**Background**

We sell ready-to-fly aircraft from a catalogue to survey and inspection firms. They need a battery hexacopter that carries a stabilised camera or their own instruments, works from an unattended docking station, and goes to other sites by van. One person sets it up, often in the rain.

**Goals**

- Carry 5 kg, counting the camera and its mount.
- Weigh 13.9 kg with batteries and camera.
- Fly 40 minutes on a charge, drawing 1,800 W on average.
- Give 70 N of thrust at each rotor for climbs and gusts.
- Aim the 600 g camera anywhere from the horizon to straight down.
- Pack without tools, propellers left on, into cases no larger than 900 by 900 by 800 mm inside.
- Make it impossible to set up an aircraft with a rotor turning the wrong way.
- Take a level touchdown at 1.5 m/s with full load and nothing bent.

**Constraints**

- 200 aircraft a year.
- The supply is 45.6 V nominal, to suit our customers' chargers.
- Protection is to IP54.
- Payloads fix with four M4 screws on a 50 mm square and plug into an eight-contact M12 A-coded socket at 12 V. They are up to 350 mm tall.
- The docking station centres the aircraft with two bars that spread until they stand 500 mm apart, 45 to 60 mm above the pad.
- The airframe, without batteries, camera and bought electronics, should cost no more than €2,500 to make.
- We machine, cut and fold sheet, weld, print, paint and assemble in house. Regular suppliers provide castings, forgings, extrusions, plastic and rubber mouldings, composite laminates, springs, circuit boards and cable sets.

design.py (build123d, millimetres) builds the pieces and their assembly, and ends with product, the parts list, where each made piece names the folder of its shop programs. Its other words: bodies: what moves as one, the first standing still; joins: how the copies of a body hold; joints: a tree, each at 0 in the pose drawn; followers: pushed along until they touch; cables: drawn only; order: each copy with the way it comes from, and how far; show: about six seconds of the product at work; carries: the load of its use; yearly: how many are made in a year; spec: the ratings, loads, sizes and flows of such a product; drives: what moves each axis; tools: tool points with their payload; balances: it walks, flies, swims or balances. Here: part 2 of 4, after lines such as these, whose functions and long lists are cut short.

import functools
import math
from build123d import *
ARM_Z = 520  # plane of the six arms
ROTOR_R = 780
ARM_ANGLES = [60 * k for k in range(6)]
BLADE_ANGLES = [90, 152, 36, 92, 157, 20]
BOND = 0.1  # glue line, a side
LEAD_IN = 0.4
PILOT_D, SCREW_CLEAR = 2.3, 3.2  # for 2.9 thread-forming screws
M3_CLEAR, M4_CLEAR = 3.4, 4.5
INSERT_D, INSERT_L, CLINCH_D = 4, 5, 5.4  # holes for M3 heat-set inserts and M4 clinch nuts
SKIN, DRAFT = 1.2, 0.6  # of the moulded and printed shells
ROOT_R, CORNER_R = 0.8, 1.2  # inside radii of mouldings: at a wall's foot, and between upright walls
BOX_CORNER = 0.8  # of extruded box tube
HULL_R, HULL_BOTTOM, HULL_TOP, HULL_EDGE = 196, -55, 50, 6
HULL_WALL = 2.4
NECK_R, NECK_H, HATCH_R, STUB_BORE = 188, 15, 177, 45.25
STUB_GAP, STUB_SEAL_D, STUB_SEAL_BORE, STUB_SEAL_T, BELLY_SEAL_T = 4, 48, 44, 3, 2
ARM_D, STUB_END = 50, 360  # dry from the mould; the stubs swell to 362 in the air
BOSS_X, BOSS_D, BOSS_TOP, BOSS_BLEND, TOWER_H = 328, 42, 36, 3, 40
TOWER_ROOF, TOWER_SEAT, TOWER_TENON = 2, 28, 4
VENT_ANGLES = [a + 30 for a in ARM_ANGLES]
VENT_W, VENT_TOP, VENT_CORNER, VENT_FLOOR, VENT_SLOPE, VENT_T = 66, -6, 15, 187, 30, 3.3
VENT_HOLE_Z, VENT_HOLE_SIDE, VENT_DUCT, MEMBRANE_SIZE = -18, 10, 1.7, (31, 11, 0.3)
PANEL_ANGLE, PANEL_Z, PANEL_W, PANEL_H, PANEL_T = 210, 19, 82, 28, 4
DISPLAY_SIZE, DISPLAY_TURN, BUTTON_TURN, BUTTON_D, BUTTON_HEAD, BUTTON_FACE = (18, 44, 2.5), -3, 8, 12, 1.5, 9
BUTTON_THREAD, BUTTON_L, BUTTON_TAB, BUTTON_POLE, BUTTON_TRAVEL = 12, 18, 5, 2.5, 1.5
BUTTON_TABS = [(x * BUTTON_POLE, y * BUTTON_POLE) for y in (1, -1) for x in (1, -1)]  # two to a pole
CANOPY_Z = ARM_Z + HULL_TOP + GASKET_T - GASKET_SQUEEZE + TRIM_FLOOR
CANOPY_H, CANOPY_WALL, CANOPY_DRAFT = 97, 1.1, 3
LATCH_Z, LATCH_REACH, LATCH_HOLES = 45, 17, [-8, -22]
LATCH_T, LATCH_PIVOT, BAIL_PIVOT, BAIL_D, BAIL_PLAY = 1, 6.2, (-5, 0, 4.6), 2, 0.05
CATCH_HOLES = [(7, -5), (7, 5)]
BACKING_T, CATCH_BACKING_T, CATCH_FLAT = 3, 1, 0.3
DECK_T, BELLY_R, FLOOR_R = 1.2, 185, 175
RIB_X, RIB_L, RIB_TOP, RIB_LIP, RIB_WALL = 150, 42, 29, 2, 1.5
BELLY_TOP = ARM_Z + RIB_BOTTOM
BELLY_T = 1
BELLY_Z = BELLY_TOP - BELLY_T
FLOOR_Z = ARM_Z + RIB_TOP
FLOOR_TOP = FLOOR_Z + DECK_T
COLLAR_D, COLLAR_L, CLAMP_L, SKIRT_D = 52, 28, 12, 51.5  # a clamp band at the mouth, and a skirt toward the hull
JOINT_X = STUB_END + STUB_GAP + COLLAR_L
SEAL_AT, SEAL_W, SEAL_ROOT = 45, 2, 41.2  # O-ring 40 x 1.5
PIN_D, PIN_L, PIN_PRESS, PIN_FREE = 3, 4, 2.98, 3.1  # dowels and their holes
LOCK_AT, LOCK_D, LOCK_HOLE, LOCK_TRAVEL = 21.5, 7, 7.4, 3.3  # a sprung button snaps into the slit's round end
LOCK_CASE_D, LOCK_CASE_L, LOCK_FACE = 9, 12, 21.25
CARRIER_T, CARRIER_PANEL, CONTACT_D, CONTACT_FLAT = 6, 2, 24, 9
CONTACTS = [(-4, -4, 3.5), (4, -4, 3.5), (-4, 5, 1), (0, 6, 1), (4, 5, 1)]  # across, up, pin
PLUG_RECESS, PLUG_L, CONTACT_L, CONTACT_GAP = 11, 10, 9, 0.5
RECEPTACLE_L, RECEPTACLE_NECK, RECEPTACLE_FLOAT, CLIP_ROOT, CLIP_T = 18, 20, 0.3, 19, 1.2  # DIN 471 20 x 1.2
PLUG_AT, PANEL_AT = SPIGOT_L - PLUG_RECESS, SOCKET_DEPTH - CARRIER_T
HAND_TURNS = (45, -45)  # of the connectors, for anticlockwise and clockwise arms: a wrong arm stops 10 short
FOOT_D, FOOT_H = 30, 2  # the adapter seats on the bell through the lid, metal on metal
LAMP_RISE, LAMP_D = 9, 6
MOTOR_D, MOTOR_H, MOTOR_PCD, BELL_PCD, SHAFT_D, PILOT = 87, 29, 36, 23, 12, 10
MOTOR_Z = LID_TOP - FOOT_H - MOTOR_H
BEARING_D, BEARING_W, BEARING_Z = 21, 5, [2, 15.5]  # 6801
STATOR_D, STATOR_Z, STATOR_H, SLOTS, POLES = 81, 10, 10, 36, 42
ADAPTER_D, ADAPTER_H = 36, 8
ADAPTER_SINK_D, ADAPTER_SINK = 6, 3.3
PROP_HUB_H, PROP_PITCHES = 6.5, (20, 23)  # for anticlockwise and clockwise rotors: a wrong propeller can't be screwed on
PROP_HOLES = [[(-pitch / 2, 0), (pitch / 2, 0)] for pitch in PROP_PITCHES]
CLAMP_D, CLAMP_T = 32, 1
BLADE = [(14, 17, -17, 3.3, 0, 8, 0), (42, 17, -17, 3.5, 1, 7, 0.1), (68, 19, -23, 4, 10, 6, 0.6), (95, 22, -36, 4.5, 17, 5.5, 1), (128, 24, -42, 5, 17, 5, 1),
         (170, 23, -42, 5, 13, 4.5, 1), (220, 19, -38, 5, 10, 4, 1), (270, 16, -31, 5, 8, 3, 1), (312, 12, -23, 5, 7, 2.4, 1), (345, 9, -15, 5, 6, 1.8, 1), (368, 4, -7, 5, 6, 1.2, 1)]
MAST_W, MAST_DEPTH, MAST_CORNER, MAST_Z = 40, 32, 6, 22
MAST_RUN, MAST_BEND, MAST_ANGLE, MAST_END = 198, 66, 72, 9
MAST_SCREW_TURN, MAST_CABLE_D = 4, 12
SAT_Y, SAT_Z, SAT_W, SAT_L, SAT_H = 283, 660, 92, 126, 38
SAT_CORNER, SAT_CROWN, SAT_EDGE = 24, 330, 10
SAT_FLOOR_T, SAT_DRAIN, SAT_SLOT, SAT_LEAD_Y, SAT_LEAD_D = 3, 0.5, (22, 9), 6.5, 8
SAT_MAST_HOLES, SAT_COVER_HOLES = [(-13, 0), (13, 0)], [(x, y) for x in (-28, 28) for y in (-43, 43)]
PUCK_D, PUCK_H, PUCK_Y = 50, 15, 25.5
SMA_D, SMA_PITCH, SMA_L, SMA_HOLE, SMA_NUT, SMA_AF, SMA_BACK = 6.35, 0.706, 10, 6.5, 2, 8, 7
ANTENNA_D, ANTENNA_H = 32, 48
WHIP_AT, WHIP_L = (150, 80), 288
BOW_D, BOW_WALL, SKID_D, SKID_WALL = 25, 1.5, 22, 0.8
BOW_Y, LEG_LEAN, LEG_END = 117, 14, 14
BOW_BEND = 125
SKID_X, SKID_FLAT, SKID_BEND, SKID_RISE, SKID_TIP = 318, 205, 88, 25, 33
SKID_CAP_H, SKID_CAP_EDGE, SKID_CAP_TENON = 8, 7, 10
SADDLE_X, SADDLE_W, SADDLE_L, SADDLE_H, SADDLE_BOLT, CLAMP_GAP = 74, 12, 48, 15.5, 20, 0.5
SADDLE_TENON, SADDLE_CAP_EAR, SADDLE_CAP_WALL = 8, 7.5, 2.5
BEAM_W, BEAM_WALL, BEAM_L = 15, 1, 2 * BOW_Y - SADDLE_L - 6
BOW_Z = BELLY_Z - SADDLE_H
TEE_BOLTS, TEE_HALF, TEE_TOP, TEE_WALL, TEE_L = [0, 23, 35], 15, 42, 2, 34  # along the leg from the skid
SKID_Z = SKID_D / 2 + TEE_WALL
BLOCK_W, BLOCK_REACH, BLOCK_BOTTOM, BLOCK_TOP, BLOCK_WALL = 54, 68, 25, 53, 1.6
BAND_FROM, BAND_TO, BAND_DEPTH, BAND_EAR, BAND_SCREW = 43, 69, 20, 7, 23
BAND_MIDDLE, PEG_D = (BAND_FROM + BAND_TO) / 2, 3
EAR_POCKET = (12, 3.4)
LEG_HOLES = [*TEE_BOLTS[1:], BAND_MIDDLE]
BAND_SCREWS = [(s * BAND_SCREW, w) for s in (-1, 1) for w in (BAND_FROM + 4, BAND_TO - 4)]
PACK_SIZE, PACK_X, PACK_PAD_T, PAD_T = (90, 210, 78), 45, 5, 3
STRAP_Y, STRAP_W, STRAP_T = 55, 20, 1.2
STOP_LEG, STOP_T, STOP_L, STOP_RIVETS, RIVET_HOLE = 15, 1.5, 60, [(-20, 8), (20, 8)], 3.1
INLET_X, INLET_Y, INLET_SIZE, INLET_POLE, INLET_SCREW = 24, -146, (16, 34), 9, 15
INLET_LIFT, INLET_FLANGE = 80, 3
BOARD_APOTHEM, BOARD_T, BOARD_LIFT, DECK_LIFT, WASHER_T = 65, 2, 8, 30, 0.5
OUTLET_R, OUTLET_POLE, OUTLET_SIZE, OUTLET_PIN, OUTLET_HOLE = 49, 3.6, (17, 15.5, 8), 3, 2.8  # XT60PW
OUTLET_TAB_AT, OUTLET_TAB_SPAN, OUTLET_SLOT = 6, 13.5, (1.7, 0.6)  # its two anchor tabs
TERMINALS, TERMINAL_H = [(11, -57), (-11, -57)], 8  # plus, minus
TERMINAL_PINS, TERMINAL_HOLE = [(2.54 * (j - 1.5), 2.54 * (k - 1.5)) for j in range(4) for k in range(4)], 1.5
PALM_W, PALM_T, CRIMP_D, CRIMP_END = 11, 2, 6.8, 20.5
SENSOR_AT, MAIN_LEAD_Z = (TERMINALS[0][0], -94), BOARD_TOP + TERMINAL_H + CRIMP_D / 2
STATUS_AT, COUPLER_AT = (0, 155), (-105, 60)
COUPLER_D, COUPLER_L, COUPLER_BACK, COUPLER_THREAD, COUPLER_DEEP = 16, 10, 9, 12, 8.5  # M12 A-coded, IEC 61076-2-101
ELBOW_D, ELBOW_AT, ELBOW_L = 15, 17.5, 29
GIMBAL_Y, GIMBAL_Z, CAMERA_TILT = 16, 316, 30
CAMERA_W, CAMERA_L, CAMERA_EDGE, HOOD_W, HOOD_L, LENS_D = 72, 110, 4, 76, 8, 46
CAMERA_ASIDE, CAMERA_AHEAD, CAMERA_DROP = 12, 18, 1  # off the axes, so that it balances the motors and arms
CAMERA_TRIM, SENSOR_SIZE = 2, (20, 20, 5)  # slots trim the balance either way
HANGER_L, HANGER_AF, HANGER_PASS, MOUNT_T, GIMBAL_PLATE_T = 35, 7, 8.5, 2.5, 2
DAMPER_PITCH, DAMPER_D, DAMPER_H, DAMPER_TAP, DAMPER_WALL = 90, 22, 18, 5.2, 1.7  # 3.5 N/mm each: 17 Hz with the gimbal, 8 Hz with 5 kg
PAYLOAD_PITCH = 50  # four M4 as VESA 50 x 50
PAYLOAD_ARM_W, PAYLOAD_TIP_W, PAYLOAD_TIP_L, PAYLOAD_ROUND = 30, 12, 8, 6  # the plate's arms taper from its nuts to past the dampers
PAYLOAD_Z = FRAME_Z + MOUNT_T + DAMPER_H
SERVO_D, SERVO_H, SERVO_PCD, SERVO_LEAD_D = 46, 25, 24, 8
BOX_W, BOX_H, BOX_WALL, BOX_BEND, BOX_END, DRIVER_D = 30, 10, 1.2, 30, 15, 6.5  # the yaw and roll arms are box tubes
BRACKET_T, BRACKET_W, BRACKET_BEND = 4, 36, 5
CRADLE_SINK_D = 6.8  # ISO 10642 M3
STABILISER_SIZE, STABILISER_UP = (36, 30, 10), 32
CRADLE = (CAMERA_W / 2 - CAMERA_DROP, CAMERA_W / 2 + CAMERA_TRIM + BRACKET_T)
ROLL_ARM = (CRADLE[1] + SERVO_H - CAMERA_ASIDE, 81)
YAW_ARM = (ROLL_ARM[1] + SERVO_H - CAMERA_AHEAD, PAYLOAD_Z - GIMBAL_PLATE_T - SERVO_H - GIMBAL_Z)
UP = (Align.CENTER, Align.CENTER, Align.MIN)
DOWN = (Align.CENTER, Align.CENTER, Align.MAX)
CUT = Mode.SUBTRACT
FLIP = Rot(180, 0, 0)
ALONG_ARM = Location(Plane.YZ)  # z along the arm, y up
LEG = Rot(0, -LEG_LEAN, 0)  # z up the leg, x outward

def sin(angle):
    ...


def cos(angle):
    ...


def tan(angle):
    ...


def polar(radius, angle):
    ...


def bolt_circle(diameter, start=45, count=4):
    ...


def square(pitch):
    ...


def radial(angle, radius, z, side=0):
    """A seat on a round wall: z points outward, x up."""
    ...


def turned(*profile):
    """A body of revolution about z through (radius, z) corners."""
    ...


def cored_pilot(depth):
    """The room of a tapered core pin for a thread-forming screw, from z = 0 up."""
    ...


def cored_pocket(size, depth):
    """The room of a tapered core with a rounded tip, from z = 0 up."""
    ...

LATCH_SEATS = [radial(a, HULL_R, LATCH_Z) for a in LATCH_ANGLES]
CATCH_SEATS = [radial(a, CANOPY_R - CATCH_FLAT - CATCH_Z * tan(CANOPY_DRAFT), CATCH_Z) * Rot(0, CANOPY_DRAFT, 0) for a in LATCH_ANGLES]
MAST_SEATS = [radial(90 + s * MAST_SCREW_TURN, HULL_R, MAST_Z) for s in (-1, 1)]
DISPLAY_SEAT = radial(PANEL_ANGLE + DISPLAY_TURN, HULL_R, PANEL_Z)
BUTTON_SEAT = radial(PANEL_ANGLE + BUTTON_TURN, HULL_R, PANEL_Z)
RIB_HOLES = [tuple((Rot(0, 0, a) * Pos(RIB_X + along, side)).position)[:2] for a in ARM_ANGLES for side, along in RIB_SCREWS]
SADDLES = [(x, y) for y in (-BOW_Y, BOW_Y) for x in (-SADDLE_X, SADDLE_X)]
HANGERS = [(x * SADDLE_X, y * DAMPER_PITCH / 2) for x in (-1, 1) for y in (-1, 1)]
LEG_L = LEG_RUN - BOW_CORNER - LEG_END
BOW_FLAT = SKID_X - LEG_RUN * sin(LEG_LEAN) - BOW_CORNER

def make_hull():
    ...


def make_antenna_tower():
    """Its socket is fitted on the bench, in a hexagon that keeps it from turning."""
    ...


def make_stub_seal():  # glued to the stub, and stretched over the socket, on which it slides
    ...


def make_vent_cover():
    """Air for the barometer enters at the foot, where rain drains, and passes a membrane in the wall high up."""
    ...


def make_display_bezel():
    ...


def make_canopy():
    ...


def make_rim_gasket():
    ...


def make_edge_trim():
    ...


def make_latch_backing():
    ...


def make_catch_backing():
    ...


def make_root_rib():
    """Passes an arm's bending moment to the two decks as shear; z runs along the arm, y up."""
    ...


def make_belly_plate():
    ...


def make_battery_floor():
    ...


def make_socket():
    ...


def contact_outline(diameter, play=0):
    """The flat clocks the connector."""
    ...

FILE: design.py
def handed_adapter(holes):
    with BuildPart() as adapter:
        Cylinder(ADAPTER_D / 2, ADAPTER_H, align=UP)
        Cylinder(FOOT_D / 2, FOOT_H, align=DOWN)
        Hole(PILOT / 2)
        levels = adapter.edges().filter_by(GeomType.CIRCLE).group_by(Axis.Z)
        chamfer(levels[0] + levels[-1], LEAD_IN)
        with Locations((0, 0, ADAPTER_H)):
            with Locations(*bolt_circle(BELL_PCD)):
                CounterBoreHole(M3_CLEAR / 2, ADAPTER_SINK_D / 2, ADAPTER_SINK)
            with Locations(*holes):
                Hole(2)
    return adapter.part


def make_adapter_ccw():
    return handed_adapter(PROP_HOLES[0])


def make_adapter_cw():
    return handed_adapter(PROP_HOLES[1])


def make_clamp_plate():
    with BuildPart() as plate:
        with BuildSketch():
            Circle(CLAMP_D / 2)
            with GridLocations(sum(PROP_PITCHES) / 2, 0, 2, 1):  # slots suit the propellers of both hands
                SlotCenterToCenter((PROP_PITCHES[1] - PROP_PITCHES[0]) / 2, M4_CLEAR, mode=CUT)
        extrude(amount=CLAMP_T)
    return plate.part


# ---------------------------------------------------------------- satellite mast

def mast_form(inset):
    with BuildPart() as form:
        with BuildLine(Plane.YZ) as path:
            run = Line((HULL_R - 10, MAST_Z), (MAST_RUN, MAST_Z))
            bend = JernArc(run @ 1, (1, 0), MAST_BEND, MAST_ANGLE)
            PolarLine(bend @ 1, 95, MAST_ANGLE)
        with BuildSketch(Plane.XZ.offset(10 - HULL_R)):
            with Locations((0, MAST_Z)):
                RectangleRounded(MAST_W - 2 * inset, MAST_DEPTH - 2 * inset, MAST_CORNER - inset)
        sweep(path=path.wire())
    return form.part


def make_mast():
    top = SAT_Z - ARM_Z
    with BuildPart() as room:
        add(mast_form(SKIN))
        with Locations((0, HULL_R + MAST_END, top - MAST_END)):
            Box(100, 200, 200, align=(Align.CENTER, Align.MIN, Align.MAX), mode=Mode.INTERSECT)
    with BuildPart() as mast:
        add(mast_form(0))
        split(bisect_by=Plane.XY.offset(top), keep=Keep.BOTTOM)
        Cylinder(HULL_R, 200, mode=CUT)
        add(room.part, mode=CUT)
        with Locations(radial(90, HULL_R, MAST_Z)):
            Cylinder(MAST_CABLE_D / 2, 3 * MAST_END, mode=CUT)
        with Locations(*MAST_SEATS, *[Pos(x, SAT_Y + y, top) for x, y in SAT_MAST_HOLES]):
            Cylinder(PILOT_D / 2, 3 * MAST_END, mode=CUT)
        with BuildSketch(Plane.XY.offset(top)):
            with Locations((0, SAT_Y)):
                SlotOverall(*SAT_SLOT, rotation=90)
        extrude(amount=-MAST_END, mode=CUT)
    return mast.part


def satellite_plan(inset):
    with BuildSketch() as plan:
        with BuildLine():
            x, y, waist = SAT_W / 2 - inset, SAT_L / 2 - inset, SAT_W / 10
            ThreePointArc((x - waist, -y), (x, 0), (x - waist, y))
            ThreePointArc((waist - x, y), (-x, 0), (waist - x, -y))
            Line((x - waist, y), (waist - x, y))
            Line((waist - x, -y), (x - waist, -y))
        make_face()
        fillet(plan.vertices(), SAT_CORNER - inset)
    return plan.sketch


def satellite_form(inset):
    with BuildPart() as form:
        extrude(satellite_plan(inset), amount=SAT_H + 1, dir=(0, 0, 1))
        with Locations((0, 0, SAT_H - SAT_CROWN)):
            Sphere(SAT_CROWN - inset, rotation=(0, 90, 0), mode=Mode.INTERSECT)
        fillet(form.faces().filter_by(GeomType.SPHERE).edges(), SAT_EDGE - inset)
    return form.part


def make_satellite_cover():
    with BuildPart() as room:
        add(satellite_form(SKIN))
        with Locations(*[(x, y, SAT_FLOOR_T) for x, y in SAT_COVER_HOLES]):
            Cylinder(3.5, SAT_H, align=UP, mode=CUT)
    with BuildPart() as cover:
        add(satellite_form(0))
        add(room.part, mode=CUT)
        with Locations(*SAT_COVER_HOLES):
            Cylinder(PILOT_D / 2, 15, align=UP, mode=CUT)
    return cover.part


def make_satellite_floor():
    with BuildPart() as floor:
        extrude(satellite_plan(SKIN + SAT_DRAIN), amount=SAT_FLOOR_T, dir=(0, 0, 1))
        with GridLocations(0, 2 * (PUCK_Y + 3), 1, 2), Locations((0, 0, SKIN)):
            Cylinder(PUCK_D / 2 - 9, SAT_FLOOR_T, align=UP, mode=CUT)
        with GridLocations(0, 2 * SAT_LEAD_Y, 1, 2):  # each receiver is bonded over its lead's hole
            Hole(SAT_LEAD_D / 2)
        with Locations(*SAT_MAST_HOLES, *SAT_COVER_HOLES):
            Hole(SCREW_CLEAR / 2)
    return floor.part


# ---------------------------------------------------------------- landing gear

def bent_tube(diameter, wall, flat, radius, angle, end):
    """A tube along x with both ends bent by angle toward +z."""
    with BuildPart() as tube:
        with BuildLine(Plane.XZ) as path:
            Line((-flat, 0), (flat, 0))
            for s in (1, -1):
                bend = JernArc((s * flat, 0), (s, 0), radius, s * angle)
                Line(bend @ 1, bend @ 1 + (bend % 1) * end)
        wire = path.wire()
        with BuildSketch(Plane(wire @ 0, z_dir=wire % 0)):
            Circle(diameter / 2)
            Circle(diameter / 2 - wall, mode=CUT)
        sweep(path=wire)
    return tube.part


def make_gear_bow():
    with BuildPart() as bow:
        add(bent_tube(BOW_D, BOW_WALL, BOW_FLAT, BOW_BEND, LEG_LEAN - 90, LEG_L))
        with Locations(*[Rot(0, 0, a) * Pos(SKID_X, 0, SKID_Z - BOW_Z) * LEG * Pos(0, 0, w) for a in (0, 180) for w in LEG_HOLES]):
            Cylinder(M3_CLEAR / 2, 2 * BOW_D, rotation=(0, 90, 0), mode=CUT)
    return bow.part


def make_skid():
    with BuildPart() as skid:
        add(bent_tube(SKID_D, SKID_WALL, SKID_FLAT, SKID_BEND, SKID_RISE, SKID_TIP))
        with GridLocations(2 * BOW_Y, 0, 2, 1):
            Cylinder(M3_CLEAR / 2, 2 * SKID_D, rotation=(90 - LEG_LEAN, 0, 0), mode=CUT)
    return skid.part


def make_skid_cap():
    with BuildPart() as cap:
        Cylinder(SKID_D / 2, SKID_CAP_H, align=UP)
        fillet(cap.edges().sort_by(Axis.Z)[-1], SKID_CAP_EDGE)
        Cylinder(SKID_D / 2 - SKID_WALL - BOND, SKID_CAP_TENON, align=DOWN)
        chamfer(cap.edges().sort_by(Axis.Z)[0], 0.6)
        with Locations((0, 0, SKID_CAP_H / 2)):
            Cylinder(SKID_D / 2 - 3.5, 20, align=DOWN, mode=CUT)
    return cap.part


def saddle_outline():
    """The tenon goes into the belly beam."""
    with BuildSketch() as outline:
        with Locations((0, (SADDLE_H + CLAMP_GAP) / 2)):
            Rectangle(SADDLE_L, SADDLE_H - CLAMP_GAP)
        root, tenon = BOW_Y - BEAM_L / 2, BEAM_W - 2 * BEAM_WALL - 2 * BOND
        with Locations((0, SADDLE_H - BEAM_W / 2)):
            RectangleRounded(root + SADDLE_TENON, tenon, 1, align=(Align.MIN, Align.CENTER))
        with BuildLine():
            upper, lower = [SADDLE_H - (BEAM_W - s * tenon) / 2 for s in (1, -1)]
            for start, end in ((upper, SADDLE_H), (lower, CLAMP_GAP)):
                TangentArc((root, start), (SADDLE_L / 2, end), tangent=(-1, 0))
            Line((root, upper), (root, lower))
            Line((SADDLE_L / 2, SADDLE_H), (SADDLE_L / 2, CLAMP_GAP))
        make_face()
        Circle(BOW_D / 2, mode=CUT)
    return outline.sketch


def saddle_cap_outline():
    with BuildSketch() as outline:
        Circle(BOW_D / 2 + SADDLE_CAP_WALL)
        RectangleRounded(SADDLE_L, 2 * SADDLE_CAP_EAR, 0.5)
        fillet(outline.vertices().filter_by(lambda v: abs(v.X) < SADDLE_BOLT), 3.5)
        Circle(BOW_D / 2, mode=CUT)
        with Locations((0, CLAMP_GAP)):
            Rectangle(2 * SADDLE_L, SADDLE_L, align=(Align.CENTER, Align.MAX), mode=CUT)
    return outline.sketch


def saddle_half(outline):
    with BuildPart() as half:
        extrude(outline, amount=SADDLE_W / 2, both=True)
        with GridLocations(2 * SADDLE_BOLT, 0, 2, 1):
            Cylinder(M4_CLEAR / 2, 3 * SADDLE_H, rotation=(90, 0, 0), mode=CUT)
    return half.part


def make_bow_saddle():
    return saddle_half(saddle_outline())


def make_saddle_cap():
    return saddle_half(saddle_cap_outline())


def make_tee_half():
    """Two of these close round skid and leg; z runs up the leg."""
    with BuildPart() as tee:
        Cylinder(SKID_D / 2 + TEE_WALL, TEE_L + 2, rotation=(90, 0, 180))
        Cylinder(BOW_D / 2 + TEE_WALL, TEE_TOP + 1, align=UP, rotation=(0, 0, 180))
        Cone(BOW_D / 2 - 4, BOW_D / 2 + TEE_WALL, 6, align=DOWN, rotation=(0, 0, 180))
        with BuildSketch(Plane.YZ):
            with Locations((0, TEE_BOLTS[-1] / 2)):
                SlotCenterToCenter(TEE_BOLTS[-1], 11, rotation=90)
        extrude(amount=TEE_HALF, taper=3)
        with BuildSketch(Plane.YZ.offset(CLAMP_GAP)):
            Rectangle(TEE_L, 2 * TEE_TOP)
        extrude(amount=TEE_HALF, taper=2 * DRAFT, mode=Mode.INTERSECT)
        Cylinder(SKID_D / 2, 2 * TEE_L, rotation=(90, 0, 180), mode=CUT)
        step = BOW_D / 2 - BOW_WALL
        add(turned((0, -4), (step - 4, -4), (step, 0), (step, LEG_END - 0.2), (BOW_D / 2, LEG_END), (BOW_D / 2, TEE_TOP + 1), (0, TEE_TOP + 1)), rotation=(0, 0, 180), mode=CUT)
        with Locations(*[(0, 0, w) for w in TEE_BOLTS]):
            Cylinder(M3_CLEAR / 2, 3 * TEE_HALF, rotation=(0, 90, 0), mode=CUT)
    return tee.part


def dock_form(inset):
    """The block's skin, or the room that lies inset inside it; z runs up the leg."""
    with BuildPart() as form:
        with Locations(LEG.inverse() * Pos(inset - BLOCK_REACH, 0, BLOCK_TOP - inset)):
            Box(BLOCK_REACH, 2 * BLOCK_W, 2 * BLOCK_TOP, align=(Align.MIN, Align.CENTER, Align.MAX))
        with BuildSketch():
            Rectangle(2 * (BAND_DEPTH - inset), 2 * BLOCK_W)
        extrude(amount=BAND_TO - inset, taper=DRAFT)
        with BuildSketch():
            with Locations((-inset, 0)):
                Rectangle(2 * BLOCK_REACH, BLOCK_W - 2 * inset, align=(Align.MAX, Align.CENTER))
        extrude(amount=BAND_TO + 1, taper=DRAFT, mode=Mode.INTERSECT)
        fillet(form.edges().filter_by(Axis.Y).sort_by_distance((-BAND_DEPTH, 0, BAND_MIDDLE))[0], ROOT_R + inset)
        if inset:
            with BuildSketch(Plane((0, 0, BAND_TO), x_dir=(1, 0, 0), z_dir=(0, 0, -1))):  # the seat's wall and the two ears
                Circle(BOW_D / 2 + inset)
                with GridLocations(0, 2 * BAND_SCREW + 16, 1, 2):
                    RectangleRounded(2 * (BAND_DEPTH - 4 + 2 * inset), 20 + inset, ROOT_R + inset)
            extrude(amount=BAND_TO, taper=DRAFT, mode=CUT)
    return form.part


def dock_underside():
    """The room under the block, which rises clear of the tee and its nuts."""
    with BuildPart() as room:
        with BuildSketch(Plane.XZ):
            Trapezoid(2 * (TEE_HALF + 12), BAND_FROM, 86, align=(Align.CENTER, Align.MIN))
        extrude(amount=BLOCK_W, both=True)
        with Locations(LEG.inverse() * Pos(0, 0, BLOCK_BOTTOM)):
            Box(4 * BLOCK_REACH, 2 * BLOCK_W, BLOCK_TOP, align=DOWN)
    return room.part


def make_dock_block():
    """The docking station's centring bars bear on its inner face."""
    with BuildPart() as room:
        add(dock_form(BLOCK_WALL))
        fillet(room.edges().filter_by_position(Axis.Z, 1, BAND_TO), ROOT_R)
    with BuildPart() as block:
        add(dock_form(0))
        add(dock_underside(), mode=CUT)
        add(room.part, mode=CUT)
        Cylinder(BOW_D / 2, 4 * BAND_TO, mode=CUT)
        with Locations(*[(0, y, w) for y, w in BAND_SCREWS]):
            add(cored_pilot(BAND_DEPTH - 4), rotation=(0, -90, 0), mode=CUT)
        with Locations(Plane((0, 0, BAND_MIDDLE), x_dir=(0, 0, 1), z_dir=(-1, 0, 0))):  # the ears are cored
            with GridLocations(0, 2 * BAND_SCREW, 1, 2):
                add(cored_pocket(EAR_POCKET, BAND_DEPTH - 4), mode=CUT)
    return block.part


def make_dock_cap():
    with BuildPart() as cap:
        with BuildSketch(Plane.XY.offset(BAND_FROM)):
            Circle(BOW_D / 2 + 3)
            RectangleRounded(2 * BAND_EAR, BLOCK_W, 1)
            Circle(BOW_D / 2, mode=CUT)
        extrude(amount=BAND_TO - BAND_FROM)
        split(bisect_by=Plane.YZ.offset(CLAMP_GAP))
        with Locations(*[(0, y, w) for y, w in BAND_SCREWS]):
            Cylinder(SCREW_CLEAR / 2, 3 * BAND_EAR, rotation=(0, 90, 0), mode=CUT)
        with Locations(radial(0, BOW_D / 2, BAND_MIDDLE)):  # a peg in the leg sets the block's height and heading
            add(turned((0, -2.5), (PEG_D / 2 - LEAD_IN, -2.5), (PEG_D / 2, -2), (PEG_D / 2, 1), (0, 1)))
    return cap.part


# ---------------------------------------------------------------- payload mount and gimbal

def make_damper_frame():
    """A payload's plate and its screws pass up through the window."""
    with BuildPart() as frame:
        with BuildSketch() as plan:
            with GridLocations(0, DAMPER_PITCH, 1, 2):
                SlotCenterToCenter(2 * SADDLE_X, 14)
            with GridLocations(DAMPER_PITCH, 0, 2, 1):
                Rectangle(6, DAMPER_PITCH)
            fillet(plan.vertices().filter_by(lambda v: abs(v.X) < SADDLE_X - 1), 4)
            with Locations(*HANGERS, *square(DAMPER_PITCH)):
                Circle(M4_CLEAR / 2, mode=CUT)
        extrude(amount=MOUNT_T)
    return frame.part


def cross_plate(pitch, width, hub, thickness, *holes):
    """Four arms from a hub out to the corners of a square."""
    with BuildPart() as plate:
        with BuildSketch() as plan:
            Circle(hub / 2)
            for angle in (45, 135):
                SlotCenterToCenter(pitch / cos(45), width, rotation=angle)
            fillet(plan.vertices().filter_by(lambda v: abs(v.Y) > 1 and Vector(v).length < hub / 2 + 1), 6)
            for spots, d in holes:
                with Locations(*spots):
                    Circle(d / 2, mode=CUT)
        extrude(amount=thickness)
    return plate.part


def make_payload_plate():
    """It rests on the dampers, so that the load presses them; any payload is screwed to its nuts from below."""
    nut, damper = [pitch / 2 / cos(45) for pitch in (PAYLOAD_PITCH, DAMPER_PITCH)]
    side = [(0, PAYLOAD_ARM_W / 2), (nut, PAYLOAD_ARM_W / 2), (damper + PAYLOAD_TIP_L, PAYLOAD_TIP_W / 2)]
    with BuildPart() as plate:
        with BuildSketch() as plan:
            with PolarLocations(0, 4, 45):
                Polygon(*[(x, -y) for x, y in side], *side[::-1], align=None)
            fillet(plan.vertices(), PAYLOAD_ROUND)
            for spots, d in ((square(DAMPER_PITCH), M4_CLEAR), (square(PAYLOAD_PITCH), CLINCH_D), (bolt_circle(SERVO_PCD), DRIVER_D), ([(0, 0)], SERVO_LEAD_D)):
                with Locations(*spots):
                    Circle(d / 2, mode=CUT)
        extrude(amount=MOUNT_T)
    return plate.part


def make_gimbal_plate():
    return cross_plate(PAYLOAD_PITCH, 11, 34, GIMBAL_PLATE_T, (square(PAYLOAD_PITCH), M4_CLEAR), (bolt_circle(SERVO_PCD), M3_CLEAR), ([(0, 0)], SERVO_LEAD_D))


def upright(size):
    """On the inner face of a gimbal arm's upright, z pointing inward."""
    return Location(Plane((size[0], 0, size[1]), x_dir=(0, 0, 1), z_dir=(-1, 0, 0)))


def box_holes(size):
    """Seats, z out of the wall, and sizes: each motor is screwed to the near wall through holes in the far one."""
    far = Pos(0, 0, -BOX_H) * FLIP
    return [hole for seat in (FLIP, upright(size)) for hole in (
        (seat, SERVO_LEAD_D), *[(seat * wall * Pos(*p), d) for wall, d in ((Pos(), M3_CLEAR), (far, DRIVER_D)) for p in bolt_circle(SERVO_PCD)])]


STABILISER_SEAT = upright(YAW_ARM) * Pos(-STABILISER_UP, 0, -BOX_H) * FLIP
YAW_ARM_HOLES, ROLL_ARM_HOLES = [*box_holes(YAW_ARM), (STABILISER_SEAT, SERVO_LEAD_D)], box_holes(ROLL_ARM)


def box_arm(size, holes):
    middle, top = size[0] + BOX_H / 2, size[1] + BOX_END
    with BuildPart() as arm:
        with BuildLine(Plane.XZ) as path:
            FilletPolyline((-BOX_END, BOX_H / 2), (middle, BOX_H / 2), (middle, top), radius=BOX_BEND)
        with BuildSketch(Plane.YZ.offset(-BOX_END)):
            with Locations((0, BOX_H / 2)):
                RectangleRounded(BOX_W, BOX_H, BOX_CORNER)
                Rectangle(BOX_W - 2 * BOX_WALL, BOX_H - 2 * BOX_WALL, mode=CUT)
        sweep(path=path.wire())
        for seat, d in holes:
            with Locations(seat):
                Cylinder(d / 2, 4 * BOX_WALL, mode=CUT)
    return arm.part


def make_yaw_arm():
    return box_arm(YAW_ARM, YAW_ARM_HOLES)


def make_roll_arm():
    return box_arm(ROLL_ARM, ROLL_ARM_HOLES)


def bracket_end(length, trim=0):
    """One leg of the cradle in the flat: a bolt circle round a cable hole at the origin, slotted by trim either way."""
    with BuildSketch() as end:
        Circle(BRACKET_W / 2)
        Rectangle(length, BRACKET_W, align=(Align.MIN, Align.CENTER))
        Circle(SERVO_LEAD_D / 2, mode=CUT)
        with Locations(*bolt_circle(SERVO_PCD)):
            if trim:
                SlotCenterToCenter(2 * trim, M3_CLEAR, mode=CUT)
            else:
                Circle(M3_CLEAR / 2, mode=CUT)
    return end.sketch


def make_camera_cradle():
    (reach, height), outer = CRADLE, BRACKET_BEND + BRACKET_T
    with BuildPart() as cradle:
        extrude(bracket_end(reach - BRACKET_BEND), amount=BRACKET_T)
        extrude(Plane((reach, 0, height), x_dir=(0, 0, -1), z_dir=(1, 0, 0)) * bracket_end(height - outer, CAMERA_TRIM), amount=BRACKET_T)
        with BuildSketch(Plane.XZ):
            with Locations((reach - BRACKET_BEND, outer)):
                Circle(outer)
                Circle(BRACKET_BEND, mode=CUT)
                Rectangle(outer, outer, align=(Align.MIN, Align.MAX), mode=Mode.INTERSECT)
        extrude(amount=BRACKET_W / 2, both=True)
        with Locations(*[(x, y, BRACKET_T) for x, y in bolt_circle(SERVO_PCD)]):
            Cone(0, CRADLE_SINK_D / 2, CRADLE_SINK_D / 2, align=DOWN, mode=CUT)
    return cradle.part


# ---------------------------------------------------------------- bought units

def blade_section(way, x, lead, trail, z, pitch, thickness, foil):
    """The outline at one radius of the blade on that side, between a rounded bar (foil 0) and a cambered aerofoil (foil 1)."""
    points = []
    for k in range(15):
        turn = 360 * k / 14
        s, side = (1 - way * cos(turn)) / 2, round(sin(turn), 6)
        bar = math.copysign(abs(side) ** 0.4, side) / 2
        wing = side * (0.68 - 0.4 * s) + 1.6 * s * (1 - s)
        points.append(Vector(way * x, way * (lead + s * (trail - lead)), z - s * (lead - trail) * tan(pitch) + thickness * (bar + foil * (wing - bar))))
    rise, lean = thickness * (0.5 - 0.2 * foil), (lead - trail) / 40
    return Wire([Edge.make_spline(half, [Vector(0, -s * lean, s * rise), Vector(0, -s * lean, -s * rise)], parameters=list(range(8)), scale=False) for half, s in ((points[:8], 1), (points[7:], -1))])


@functools.cache
def handed_propeller(hand):
    """Bladed for anticlockwise turning, with the screw holes of either hand."""
    with BuildPart() as propeller:
        add(Solid.make_loft([blade_section(way, *row) for way in (-1, 1) for row in BLADE[::way]]))
        Cylinder(ADAPTER_D / 2 + 1, 5, align=DOWN, mode=CUT)
        with Locations((0, 0, PROP_HUB_H)):
            Cylinder(ADAPTER_D / 2 + 1, 5, align=UP, mode=CUT)
        Cylinder(PILOT / 2, 30, mode=CUT)
        with Locations(*PROP_HOLES[hand]):
            Cylinder(2.1, 30, mode=CUT)
    return propeller.part


def make_propeller_ccw():
    return handed_propeller(0)


def make_propeller_cw():
    with BuildPart() as propeller:
        add(handed_propeller(1))
        mirror(about=Plane.XZ, mode=Mode.REPLACE)
    return propeller.part


def make_motor_base():
    seat, (low, high) = BEARING_D / 2, BEARING_Z
    with BuildPart() as base:
        add(turned((seat, 0), (40, 0), (40, 4), (23, 4), (23, 8), (27, 8), (27, STATOR_Z + STATOR_H), (25, STATOR_Z + STATOR_H), (25, 10), (13, 10), (13, high + BEARING_W),
                   (seat, high + BEARING_W), (seat, high), (seat - 1, high), (seat - 1, low + BEARING_W), (seat, low + BEARING_W)))
        with PolarLocations(31.5, 10, 18):
            Cylinder(6.5, 4, align=UP, mode=CUT)
        with Locations(*bolt_circle(MOTOR_PCD)):
            Cylinder(2, 8.5, align=UP, mode=CUT)
    return base.part


def make_motor_stator():
    with BuildPart() as stator:
        with BuildSketch(Plane.XY.offset(STATOR_Z)):
            Circle(30)
            with PolarLocations(STATOR_D / 2, SLOTS):
                Rectangle(12, 2.4, align=(Align.MAX, Align.CENTER))
            Circle(27, mode=CUT)
        extrude(amount=STATOR_H)
    return stator.part


def make_motor_windings():
    with BuildPart() as coil:
        Box(8.5, 4.8, STATOR_H + 5)
        Box(8.5, 2.4, STATOR_H, mode=CUT)
    with BuildPart() as windings:
        add(turned((29, STATOR_Z - 3.5), (32, STATOR_Z - 3.5), (32, STATOR_Z - 1.5), (29, STATOR_Z - 1.5)))
        with Locations((0, 0, STATOR_Z + STATOR_H / 2)):
            with PolarLocations(35, SLOTS):
                add(coil.part)
    return windings.part


def make_motor_bell():
    r, shaft, pilot, hub = MOTOR_D / 2, SHAFT_D / 2 - 0.02, PILOT / 2 - 0.02, BEARING_Z[1] + BEARING_W + 0.05
    with BuildPart() as bell:
        add(turned((0, 0.2), (shaft, 0.2), (shaft, 0.95), (shaft - 0.5, 0.95), (shaft - 0.5, 1.95), (shaft, 1.95), (shaft, hub), (7.5, hub), (7.5, hub + 1), (15, hub + 1),
                   (17, MOTOR_H - 2.5), (r - 1.2, MOTOR_H - 4), (r - 1.2, 7), (r, 7), (r, MOTOR_H - 2), (20, MOTOR_H), (pilot, MOTOR_H), (pilot, MOTOR_H + 15), (pilot - 0.5, MOTOR_H + 15.5), (0, MOTOR_H + 15.5)))
        with PolarLocations(31, 6):
            Hole(9.5)
        with Locations(*[(x, y, MOTOR_H) for x, y in bolt_circle(BELL_PCD)]):
            Cylinder(1.5, 6.5, align=DOWN, mode=CUT)
    return bell.part


def make_motor_magnets():
    r = MOTOR_D / 2 - 1.2
    with BuildPart() as magnets:
        add(turned((r - 1.4, STATOR_Z - 1), (r, STATOR_Z - 1), (r, STATOR_Z + STATOR_H + 1), (r - 1.4, STATOR_Z + STATOR_H + 1)))
        with PolarLocations(r, POLES):
            Box(5, 1, STATOR_Z + STATOR_H, align=UP, mode=CUT)
    return magnets.part


def ring(bore, outside, height):
    return turned((bore / 2, 0), (outside / 2, 0), (outside / 2, height), (bore / 2, height))

def case(size, corner=3, holes=()):
    """The closed case of a bought module, with M3 holes in its base."""
    with BuildPart() as module:
        with BuildSketch():
            RectangleRounded(size[0], size[1], corner)
        extrude(amount=size[2])
        chamfer(module.edges().group_by(Axis.Z)[-1], corner / 3)
        if holes:
            with Locations(*holes):
                Cylinder(1.5, 6, align=UP, mode=CUT)
    return module.part


def finned_case(size, holes):
    with BuildPart() as module:
        add(case(size, holes=holes))
        with Locations((0, 0, size[2])):
            with GridLocations(0, 5, 1, int(size[1] / 5) - 1):
                Box(size[0] - 12, 2.5, 5, mode=CUT)
    return module.part


def make_arm_receptacle():
    nose = PANEL_AT - PLUG_AT - CONTACT_GAP - BOND
    with BuildPart() as receptacle:
        extrude(contact_outline(CONTACT_D), amount=-nose)
        chamfer(receptacle.edges().group_by(Axis.Z)[-1], 2 * LEAD_IN)
        extrude(contact_outline(RECEPTACLE_NECK), amount=-RECEPTACLE_L)
        with BuildSketch(Plane.XY.offset(-nose - BOND - CARRIER_PANEL)):
            Circle(CONTACT_D / 2)
            Circle(CLIP_ROOT / 2, mode=CUT)
        extrude(amount=-CLIP_T - 0.1, mode=CUT)
        for x, y, d in CONTACTS:
            with Locations((x, y)):
                CounterSinkHole(d / 2 + 0.05, d / 2 + 0.55, CONTACT_L, 90)
    return receptacle.part


def make_receptacle_clip():  # DIN 471
    r = CLIP_ROOT / 2
    with BuildPart() as clip:
        with BuildSketch():
            with Locations((0, -0.5)):
                Circle(r + 2.1)
            with Locations(polar(r + 2, 70), polar(r + 2, 110)):
                Circle(2.1)
                Circle(1, mode=CUT)
            Circle(r, mode=CUT)
            Rectangle(3.6, CLIP_ROOT, align=(Align.CENTER, Align.MIN), mode=CUT)
        extrude(amount=CLIP_T)
    return clip.part


def make_arm_plug():
    with BuildPart() as plug:
        extrude(contact_outline(CONTACT_D), amount=PLUG_L)
        for x, y, d in CONTACTS:
            with Locations((x, y)):
                Cylinder(d / 2, CONTACT_L, align=DOWN)
        chamfer(plug.edges().group_by(Axis.Z)[0], 0.3)
    return plug.part


def make_lock_case():
    r, bore, depth = LOCK_CASE_D / 2, LOCK_D / 2 + 0.05, LOCK_CASE_L / 2 + LOCK_TRAVEL
    return turned((0, -LOCK_CASE_L), (r - LEAD_IN, -LOCK_CASE_L), (r, LEAD_IN - LOCK_CASE_L), (r, 0), (bore, 0), (bore, -depth), (0, -depth))


def make_lock_button():
    with BuildPart() as button:
        with Locations((0, 0, -LOCK_CASE_L / 2)):
            Cylinder(LOCK_D / 2, LOCK_CASE_L / 2 + LOCK_TRAVEL + 0.2, align=UP)
        fillet(button.edges().sort_by(Axis.Z)[-1], 1.5)
    return button.part


def make_vent_membrane():
    with BuildPart() as membrane:
        with BuildSketch():
            SlotOverall(*MEMBRANE_SIZE[:2], rotation=90)
        extrude(amount=MEMBRANE_SIZE[2])
    return membrane.part


def make_arm_seal():
    with BuildPart() as seal:
        Torus(SEAL_ROOT / 2 + 0.6, 0.75)
    return seal.part


def make_position_lamp():
    return turned((0, -9), (LAMP_D / 2, -9), (LAMP_D / 2, 0), (4, 0), (4, 0.8), (2, 1.8), (0, 2))


def make_button_body():
    r = BUTTON_D / 2
    with BuildPart() as body:
        Cylinder(r + 1, BUTTON_HEAD, align=UP)
        chamfer(body.edges().sort_by(Axis.Z)[-1], 0.8)
        Cylinder(r, BUTTON_THREAD, align=DOWN)
        Cylinder(r - 1, BUTTON_L, align=DOWN)
        with Locations(*[(x, y, -BUTTON_L) for x, y in BUTTON_TABS]):
            Box(0.5, 2.2, BUTTON_TAB, align=DOWN)
            with Locations((0, 0, 2 - BUTTON_TAB)):
                Cylinder(0.6, 1, rotation=(0, 90, 0), mode=CUT)
        with Locations((0, 0, BUTTON_HEAD - 2.6 - BUTTON_TRAVEL)):
            Cylinder(BUTTON_FACE / 2 + 0.1, 9, align=UP, mode=CUT)
    return body.part


def make_power_button():
    with BuildPart() as button:
        with Locations((0, 0, BUTTON_HEAD - 2.5)):
            Cylinder(BUTTON_FACE / 2, 2.8, align=UP)
        fillet(button.edges().sort_by(Axis.Z)[-1], 0.25)
    return button.part


def make_sma_socket():
    with BuildPart() as socket:
        add(turned((0, -SMA_BACK), (2, -SMA_BACK), (2, 0), (SMA_D / 2, 0), (SMA_D / 2, SMA_L), (0, SMA_L)))
        with BuildSketch():
            RegularPolygon(SMA_AF / 2, 6, major_radius=False)
        extrude(amount=-2)
    return socket.part


def antenna(outline, wall):
    """An antenna whose foot covers the socket's nut and screws onto its thread."""
    depth = SMA_L - wall + 1
    return turned((0, depth), (SMA_D / 2, depth), (SMA_D / 2, SMA_NUT + 0.3), (5, SMA_NUT + 0.3), (5, 0), *outline)


def make_stub_antenna():
    with BuildPart() as stub:
        add(antenna([(ANTENNA_D / 2, 0), (ANTENNA_D / 2, ANTENNA_H), (0, ANTENNA_H)], TOWER_ROOF))
        fillet(stub.edges().filter_by(GeomType.CIRCLE).sort_by(Axis.Z)[-1], 2.5)
    return stub.part


def make_whip_antenna():
    return antenna([(6.5, 0), (6.5, 44), (8, 46), (8, 74), (5, 78), (3.5, WHIP_L - 2), (2, WHIP_L), (0, WHIP_L)], BELLY_T)


def make_battery_strap():
    width, height = 2 * PACK_X + PACK_SIZE[0], DECK_T + PACK_PAD_T + PACK_SIZE[2]
    with BuildPart() as strap:
        with BuildSketch(Plane.XZ):
            with Locations((0, height / 2)):
                RectangleRounded(width + 2 * STRAP_T, height + 2 * STRAP_T, STRAP_T)
                Rectangle(width, height, mode=CUT)
        extrude(amount=STRAP_W / 2, both=True)
    return strap.part


def make_battery_socket():  # AS150U
    with BuildPart() as socket:
        with BuildSketch():
            RectangleRounded(*INLET_SIZE, 3)
        extrude(amount=10, both=True)
        with BuildSketch():
            RectangleRounded(2 * INLET_SCREW + 7, INLET_SIZE[1] + 3, 4)
            with GridLocations(2 * INLET_SCREW, 0, 2, 1):
                Circle(M3_CLEAR / 2, mode=CUT)
        extrude(amount=INLET_FLANGE)
        with GridLocations(0, 2 * INLET_POLE, 1, 2):
            Cylinder(3.5, 10, align=UP, mode=CUT)
    return socket.part


def make_battery_plug():  # AS150U
    with BuildPart() as plug:
        add(case((*INLET_SIZE, 15)))
        with GridLocations(0, 2 * INLET_POLE, 1, 2):
            Cylinder(3.5, 9, align=DOWN)
    return plug.part


def xt60(pins):
    """Half of an XT60 pair, lying along x from its mating face; the bevelled side keys it."""
    length, width, height = OUTLET_SIZE
    with BuildPart() as half:
        Box(length, width, height, align=(Align.MIN if pins else Align.MAX, Align.CENTER, Align.MIN))
        chamfer(half.edges().filter_by(Axis.X).group_by(Axis.Y)[0], 2)
        with Locations(*[(-4, s * OUTLET_POLE, height / 2) for s in (-1, 1)]):
            Cylinder(1.75, 8, rotation=(0, 90, 0), mode=Mode.ADD if pins else CUT)
        if not pins:
            with Locations((OUTLET_PIN - length, 0)), GridLocations(0, 2 * OUTLET_POLE, 1, 2):
                Cylinder(OUTLET_HOLE / 2 - 0.1, BOARD_T + 1, align=DOWN)
            with Locations((OUTLET_PIN + OUTLET_TAB_AT - length, 0, 2)), GridLocations(0, OUTLET_TAB_SPAN, 1, 2):
                Box(OUTLET_SLOT[0] - 0.5, OUTLET_SLOT[1] - 0.2, BOARD_T + 3, align=DOWN)
    return half.part


def make_power_terminal():
    with BuildPart() as terminal:
        Box(10, 10, TERMINAL_H, align=UP)
        with Locations((0, 0, 0.8)):
            Cylinder(2.5, TERMINAL_H, align=UP, mode=CUT)
        with Locations(*TERMINAL_PINS):
            Box(0.9, 0.9, BOARD_T + 1, align=DOWN)
    return terminal.part


def make_cable_lug():
    with BuildPart() as lug:
        with BuildSketch():
            with Locations((0, -5)):
                SlotCenterToCenter(10, PALM_W, rotation=90)
            Circle(2.65, mode=CUT)
        extrude(amount=PALM_T)
        with BuildSketch(Plane.XZ.offset(CRIMP_END)):
            with Locations((0, CRIMP_D / 2 + 0.1)):
                Circle(CRIMP_D / 2)
        extrude(amount=-9)
    return lug.part


def make_current_sensor():
    with BuildPart() as sensor:
        add(case((22, 12, MAIN_LEAD_Z - BELLY_TOP + 11), 2))
        with Locations((0, 0, MAIN_LEAD_Z - BELLY_TOP)):
            Cylinder(PALM_W / 2 + 1, 20, rotation=(90, 0, 0), mode=CUT)
    return sensor.part


def make_payload_socket():
    r, thread, floor = COUPLER_D / 2, COUPLER_THREAD / 2, COUPLER_L - COUPLER_DEEP - 0.5
    return turned((0, -COUPLER_BACK), (r, -COUPLER_BACK), (r, -3), (r + 2, -3), (r + 2, 0), (r, 0), (r, COUPLER_L), (thread, COUPLER_L), (thread, floor),
                  (4.2, floor), (4.2, COUPLER_L - 0.5), (0, COUPLER_L - 0.5))


def make_payload_plug():  # its screwed ring is drawn as one with the elbow
    thread, r = COUPLER_THREAD / 2, ELBOW_D / 2
    with BuildPart() as plug:
        add(turned((0, 0), (4.35, 0), (4.35, -COUPLER_DEEP), (thread, -COUPLER_DEEP), (thread, 0), (r + 1, 0), (r + 1, 6), (r, 6), (r, ELBOW_AT + r), (0, ELBOW_AT + r)))
        fillet(plug.edges().sort_by(Axis.Z)[-1], 2)
        with Locations((0, 0, ELBOW_AT)):
            Cone(5, 4, ELBOW_L, rotation=(-90, 0, 0), align=UP)
    return plug.part


def make_damper():  # a hollow ball between two tapped ends
    with BuildPart() as damper:
        with BuildSketch(Plane.XZ):
            with BuildLine():
                end, upper = DAMPER_D / 2 - 3, DAMPER_H - DAMPER_TAP
                ThreePointArc((end, 0), (DAMPER_D / 2, DAMPER_H / 2), (end, DAMPER_H))
                Polyline((end, DAMPER_H), (2, DAMPER_H), (2, upper), (end + 0.5, upper))
                ThreePointArc((end + 0.5, upper), (DAMPER_D / 2 - DAMPER_WALL, DAMPER_H / 2), (end + 0.5, DAMPER_TAP))
                Polyline((end + 0.5, DAMPER_TAP), (2, DAMPER_TAP), (2, 0), (end, 0))
            make_face()
        revolve()
    return damper.part


def make_gimbal_stator():
    with BuildPart() as stator:
        add(turned((0, 0), (SERVO_D / 2 - 1, 0), (SERVO_D / 2, 1), (SERVO_D / 2, 10), (20, 10), (20, 18), (5, 18), (5, 8), (7, 8), (7, 5), (0, 5)))
        with Locations(*bolt_circle(SERVO_PCD)):
            Cylinder(1.5, 7, align=UP, mode=CUT)
    return stator.part


def make_gimbal_rotor():
    with BuildPart() as rotor:
        add(turned((0, 5.05), (6.9, 5.05), (6.9, 7.95), (4.97, 7.95), (4.97, 18.5), (20.5, 18.5), (20.5, 10.5), (SERVO_D / 2, 10.5), (SERVO_D / 2, SERVO_H - 1), (SERVO_D / 2 - 1, SERVO_H), (0, SERVO_H)))
        with Locations(*[(x, y, SERVO_H) for x, y in bolt_circle(SERVO_PCD)]):
            Cylinder(1.5, 6, align=DOWN, mode=CUT)
    return rotor.part


def make_camera():
    front, lens = Plane.XZ.offset(CAMERA_L / 2), LENS_D / 2
    with BuildPart() as hood:
        with BuildSketch(front):
            RectangleRounded(HOOD_W, HOOD_W, CAMERA_EDGE + 2)
        extrude(amount=-HOOD_L)
        fillet(hood.edges().group_by(Axis.Y)[0], 3)
        chamfer(hood.edges().group_by(Axis.Y)[-1], 1.5)
    with BuildPart() as camera:
        Box(CAMERA_W, CAMERA_L, CAMERA_W)
        fillet(camera.edges(), CAMERA_EDGE)
        add(hood.part)
        with Locations(front):
            add(turned((0, 0), (lens + 3, 0), (lens + 3, 3), (lens, 3), (lens, 8), (lens - 2, 8), (lens - 5, 3), (0, 5)))
        with Locations(*[(x, y, CAMERA_W / 2) for x, y in bolt_circle(SERVO_PCD)]):
            Cylinder(1.5, 6, align=DOWN, mode=CUT)
    return camera.part


def make_latch_base():
    with BuildPart() as base:
        with BuildSketch(Plane.XZ):
            with Locations((0, LATCH_PIVOT)):
                Circle(3.5)
            Rectangle(7, LATCH_PIVOT, align=(Align.CENTER, Align.MIN))
            Rectangle(27, LATCH_T, align=(Align.MAX, Align.MIN))
        extrude(amount=4.85, both=True)
        with Locations((0, 0, LATCH_T)):
            Box(10, 7.7, 20, align=UP, mode=CUT)
        with Locations(*[(x, 0) for x in LATCH_HOLES]):
            Hole(SCREW_CLEAR / 2)
        with Locations(Location((0, 0, LATCH_PIVOT), (90, 0, 0))):
            add(turned((0, -6.7), (2, -6.7), (2, -6.1), (1.25, -6.1), (1.25, 6.1), (2, 6.1), (2, 6.7), (0, 6.7)))
    return base.part


def make_latch_lever():
    top = LATCH_PIVOT + 4.8
    with BuildPart() as lever:
        with BuildSketch(Plane.XZ):
            with Locations((0, LATCH_PIVOT)):
                Circle(4.8)
            Polygon((0, top), (-22, top), (-22, top - 2), (-6, 2.6), (0, 1.4), align=None)
        extrude(amount=6, both=True)
        with Locations((0, 0, top - LATCH_T)):
            Box(60, 10, 20, align=DOWN, mode=CUT)
        Box(20, 10, 40, align=(Align.MIN, Align.CENTER, Align.CENTER), mode=CUT)
        with BuildSketch(Plane.XZ):  # finger tab
            Polygon((-21, top), (-26, top), (-31, top + 2), (-31, top + 1), (-26, top - LATCH_T), (-21, top - LATCH_T), align=None)
        extrude(amount=6, both=True)
        with BuildSketch():  # its round end
            with Locations((-25, 0)):
                Rectangle(10, 14, align=(Align.MAX, Align.CENTER))
                Circle(6.1, mode=CUT)
        extrude(amount=2 * top, mode=CUT)
        for at, d in (((0, 0, LATCH_PIVOT), 2.6), (BAIL_PIVOT, BAIL_D + 0.1)):
            with Locations(at):
                Cylinder(d / 2, 20, rotation=(90, 0, 0), mode=CUT)
    return lever.part


def make_latch_bail():
    (x, _, z), half, end = BAIL_PIVOT, 8, LATCH_REACH + BAIL_D / 2
    with BuildPart() as bail:
        with BuildLine() as path:
            FilletPolyline((x, 3 - half, z), (x, -half, z), (end, -half, z), (end, half, z), (x, half, z), (x, half - 3, z), radius=1.6)
        with BuildSketch(Plane((x, 3 - half, z), z_dir=(0, -1, 0))):
            Circle(BAIL_D / 2)
        sweep(path=path.wire())
    return bail.part


def make_latch_catch():
    with BuildPart() as catch:
        with BuildSketch():
            RectangleRounded(12, 20, 5, align=(Align.MIN, Align.CENTER))
            with Locations(*CATCH_HOLES):
                Circle(SCREW_CLEAR / 2, mode=CUT)
        extrude(amount=LATCH_T)
        with BuildSketch(Plane.XZ):
            Polygon((-LATCH_T, 0), (1, 0), (1, LATCH_T), (0, LATCH_T), (0, 6.5), (1.6, 8.2), (0.9, 8.9), (-LATCH_T, 6.9), align=None)
        extrude(amount=4.75, both=True)
    return catch.part


# ---------------------------------------------------------------- standard parts

def screw(d, length, head, key):
    """A screw from its head's (radius, z) outline and the hexagon in it."""
    top = head[-1][1]
    with BuildPart() as part:
        add(turned((0, -length), (0.38 * d, -length), (d / 2, 0.12 * d - length), *head, (0, top)))
        with BuildSketch(Plane.XY.offset(top)):
            RegularPolygon(key / 2, 6, major_radius=False)
        extrude(amount=-0.35 * d, mode=CUT)
    return part.part


@functools.cache
def cap_screw(d, length):
    r, key = {3: (2.75, 2.5), 4: (3.5, 3)}[d]
    return screw(d, length, [(d / 2, 0), (r, 0), (r, 0.9 * d), (0.9 * r, d)], key)


@functools.cache
def button_screw(d, length):
    r = 0.95 * d
    return screw(d, length, [(d / 2, 0), (r, 0), (r, 0.08 * d), (0.9 * r, 0.22 * d), (0.7 * r, 0.42 * d), (0.45 * r, 0.55 * d)], {3: 2, 4: 2.5, 5: 3}[d])


def countersunk_screw(d, length):
    return screw(d, length, [(d / 2, -0.62 * d), (1.12 * d, 0)], 2)


@functools.cache
def tapping_screw(length):
    with BuildPart() as part:
        add(turned((0, -length), (0.3, -length), (1.45, 2.3 - length), (1.45, 0), (2.75, 0), (2.75, 1.4), (1.8, 2.4), (0, 2.4)))
        with BuildSketch(Plane.XY.offset(2.4)):
            Rectangle(2.8, 0.7)
            Rectangle(0.7, 2.8)
        extrude(amount=-1.3, mode=CUT)
    return part.part


def hexagon(across, height, bore):
    with BuildPart() as part:
        with BuildSketch():
            RegularPolygon(across / 2, 6, major_radius=False)
            Circle(bore / 2, mode=CUT)
        extrude(amount=height)
    return part.part


def make_lock_nut():
    with BuildPart() as nut:
        add(hexagon(5.5, 2.4, 3))
        add(turned((1.5, 2.4), (2.6, 2.4), (2.2, 4), (1.5, 4)))
    return nut.part


def make_deck_standoff():
    with BuildPart() as part:
        add(hexagon(5.5, DECK_LIFT, 3))
        with Locations((0, 0, -6)):
            Cylinder(1.5, DECK_LIFT, align=UP)
    return part.part


def standoff(across, length, d):
    """Tapped 10 deep at both ends."""
    with BuildPart() as part:
        add(hexagon(across, length, d))
        with Locations((0, 0, length / 2)):
            Cylinder(d / 2, length - 20)
    return part.part


def make_board_standoff():  # its head is drawn as pressed flush
    return turned((0, 0), (CLINCH_D / 2, 0), (CLINCH_D / 2, BOARD_LIFT), (1.5, BOARD_LIFT), (1.5, BOARD_LIFT - 4), (0, BOARD_LIFT - 4))


def make_clinch_nut():
    return turned((2, -0.9), (2.7, -0.9), (2.7, 0), (3.95, 0), (3.95, 4.7), (2.6, 4.7), (2.6, 11.2), (0, 11.2), (0, 7), (2, 7))


def make_payload_nut():
    return turned((2, -0.9), (CLINCH_D / 2, -0.9), (CLINCH_D / 2, 0), (3.95, 0), (3.95, 2), (2, 2))


def make_insert():
    return turned((1.5, -INSERT_L), (INSERT_D / 2, -INSERT_L), (INSERT_D / 2, 0), (1.5, 0))


def make_lock_screw():
    return screw(3, 3, [(1.5, 0)], 1.5)


def make_dowel():
    r = PIN_D / 2
    return turned((0, 0), (r - 0.3, 0), (r, 0.3), (r, PIN_L - 0.3), (r - 0.3, PIN_L), (0, PIN_L))


def make_rivet():
    grip = STOP_T + DECK_T
    return turned((0, 1.8), (1.7, 1.3), (2.6, 0), (1.5, 0), (1.5, -grip), (2.6, -grip), (1.7, -grip - 1.3), (0, -grip - 1.8))


# ---------------------------------------------------------------- places

HULL = Pos(0, 0, ARM_Z)
BUTTON = HULL * BUTTON_SEAT * Pos(0, 0, PANEL_T - 1)
CANOPY = Pos(0, 0, CANOPY_Z)
SATELLITE = Pos(0, SAT_Y, SAT_Z)
ARMS = [HULL * Rot(0, 0, a) for a in ARM_ANGLES]
COUPLINGS = [arm * Pos(JOINT_X, 0) * ALONG_ARM for arm in ARMS]
CLAMPS = [place * Pos(0, 0, -CLAMP_L / 2) for place in COUPLINGS]
CONNECTORS = [place * Rot(0, 0, HAND_TURNS[k % 2]) for k, place in enumerate(COUPLINGS)]
LOCKS = [place * radial(-90, LOCK_FACE, -LOCK_AT) for place in COUPLINGS]
PODS = [arm * Pos(ROTOR_R, 0) for arm in ARMS]
MOTORS = [pod * Pos(0, 0, MOTOR_Z) for pod in PODS]
ROTORS = [pod * Rot(0, 0, blade - a) for pod, blade, a in zip(PODS, BLADE_ANGLES, ARM_ANGLES)]
BELLS = [rotor * Pos(0, 0, MOTOR_Z) for rotor in ROTORS]
LATCHES = [HULL * seat for seat in LATCH_SEATS]
CATCHES = [CANOPY * seat for seat in CATCH_SEATS]
TOWERS = [HULL * Pos(s * BOSS_X, 0, BOSS_TOP) for s in (1, -1)]
AERIALS = [*[(tower * Pos(0, 0, TOWER_H), TOWER_ROOF) for tower in TOWERS], (Pos(*WHIP_AT, BELLY_Z) * FLIP, BELLY_T)]
COUPLER = Pos(*COUPLER_AT, BELLY_TOP) * FLIP
SKIDS = [Rot(0, 0, a) * Pos(SKID_X, 0, SKID_Z) for a in (0, 180)]
FEET = [skid * Pos(0, s * BOW_Y) for skid in SKIDS for s in (-1, 1)]
SADDLE_SEATS = [Pos(x, y, BOW_Z) * Rot(0, 0, 0 if y < 0 else 180) * Location(Plane.YZ) for x, y in SADDLES]  # x toward the beam, y up
MOUNT = Pos(0, GIMBAL_Y)
YAW_MOTOR = MOUNT * Pos(0, 0, PAYLOAD_Z - GIMBAL_PLATE_T) * FLIP
YAW = YAW_MOTOR * Pos(0, 0, SERVO_H) * Rot(0, 0, -90)
ROLL_MOTOR = YAW * upright(YAW_ARM)
ROLL = ROLL_MOTOR * Pos(0, 0, SERVO_H) * Rot(0, 0, 90)
PITCH_MOTOR = ROLL * upright(ROLL_ARM)
PITCH = PITCH_MOTOR * Pos(0, 0, SERVO_H) * Rot(0, 0, 90 - CAMERA_TILT)
CAMERA = MOUNT * Pos(-CAMERA_ASIDE, -CAMERA_AHEAD, GIMBAL_Z) * Rot(CAMERA_TILT, 0, 0) * Pos(0, 0, -CAMERA_DROP)
SERVOS = [YAW_MOTOR, ROLL_MOTOR, PITCH_MOTOR]


def at(piece, places, *seats):
    """Copies of a piece: one at each seat of each place."""
    return [place * seat * piece for place in places for seat in seats or [Pos()]]


def from_above(spots, z):
    return [Pos(x, y, z) for x, y in spots]


def from_below(spots, z):
    return [Pos(x, y, z) * FLIP for x, y in spots]


if __name__ == "__main__":
    assembly = Compound(children=[
        HULL * make_hull(),  # Hull-1
        Pos(0, 0, BELLY_TOP) * ring(2 * HATCH_R, 2 * BELLY_R, BELLY_SEAL_T),  # Belly seal-1
        *at(make_stub_seal(), COUPLINGS, Pos(0, 0, STUB_END - JOINT_X)),  # Stub seal
        *at(make_antenna_tower(), TOWERS),  # Antenna tower
        *at(make_vent_membrane(), [HULL * radial(a, VENT_FLOOR, VENT_HOLE_Z) for a in VENT_ANGLES]),  # Vent membrane
        *at(make_vent_cover(), [HULL * Rot(0, 0, a) for a in VENT_ANGLES]),  # Vent cover
        HULL * make_display_bezel(),  # Display bezel-1
        HULL * DISPLAY_SEAT * Pos(0, 0, 1) * case(DISPLAY_SIZE, 1),  # Charge display-1
        BUTTON * make_button_body(),  # Button body-1
        BUTTON * make_power_button(),  # Power button-1
        HULL * BUTTON_SEAT * Pos(0, 0, -HULL_WALL - 0.15) * FLIP * hexagon(14, 3, BUTTON_D),  # Button nut-1
        HULL * Pos(0, 0, HULL_TOP) * make_rim_gasket(),  # Rim gasket-1
        CANOPY * make_canopy(),  # Canopy-1
        CANOPY * make_edge_trim(),  # Edge trim-1
        *at(make_latch_base(), LATCHES),  # Latch base
        *at(make_latch_lever(), LATCHES),  # Latch lever
        *at(make_latch_bail(), LATCHES),  # Latch bail
        *at(make_latch_backing(), LATCHES, Pos(0, 0, -HULL_WALL - BACKING_T - 0.05)),  # Latch backing
        *at(button_screw(3, 8), LATCHES, *[Pos(x, 0, LATCH_T) for x in LATCH_HOLES]),  # Latch screw
        *at(make_latch_catch(), CATCHES),  # Latch catch
        *at(make_catch_backing(), CATCHES, Pos(0, 0, -CANOPY_WALL - CATCH_BACKING_T)),  # Catch backing
        *at(button_screw(3, 8), CATCHES, *from_above(CATCH_HOLES, LATCH_T)),  # Catch screw
        *at(make_lock_nut(), CATCHES, *from_below(CATCH_HOLES, -CANOPY_WALL - CATCH_BACKING_T)),  # Catch nut
        Pos(0, 0, BELLY_Z) * make_belly_plate(),  # Belly plate-1
        *at(make_root_rib(), ARMS, Pos(RIB_X, 0) * ALONG_ARM),  # Root rib
        *at(tapping_screw(9.5), from_below(RIB_HOLES, BELLY_Z)),  # Belly screw
        Pos(0, 0, FLOOR_Z) * make_battery_floor(),  # Battery floor-1
        *at(make_insert(), from_above(RIB_HOLES, FLOOR_Z)),  # Rib insert
        *at(button_screw(3, 6), from_above(RIB_HOLES, FLOOR_TOP)),  # Floor screw
        *at(make_socket(), COUPLINGS),  # Socket
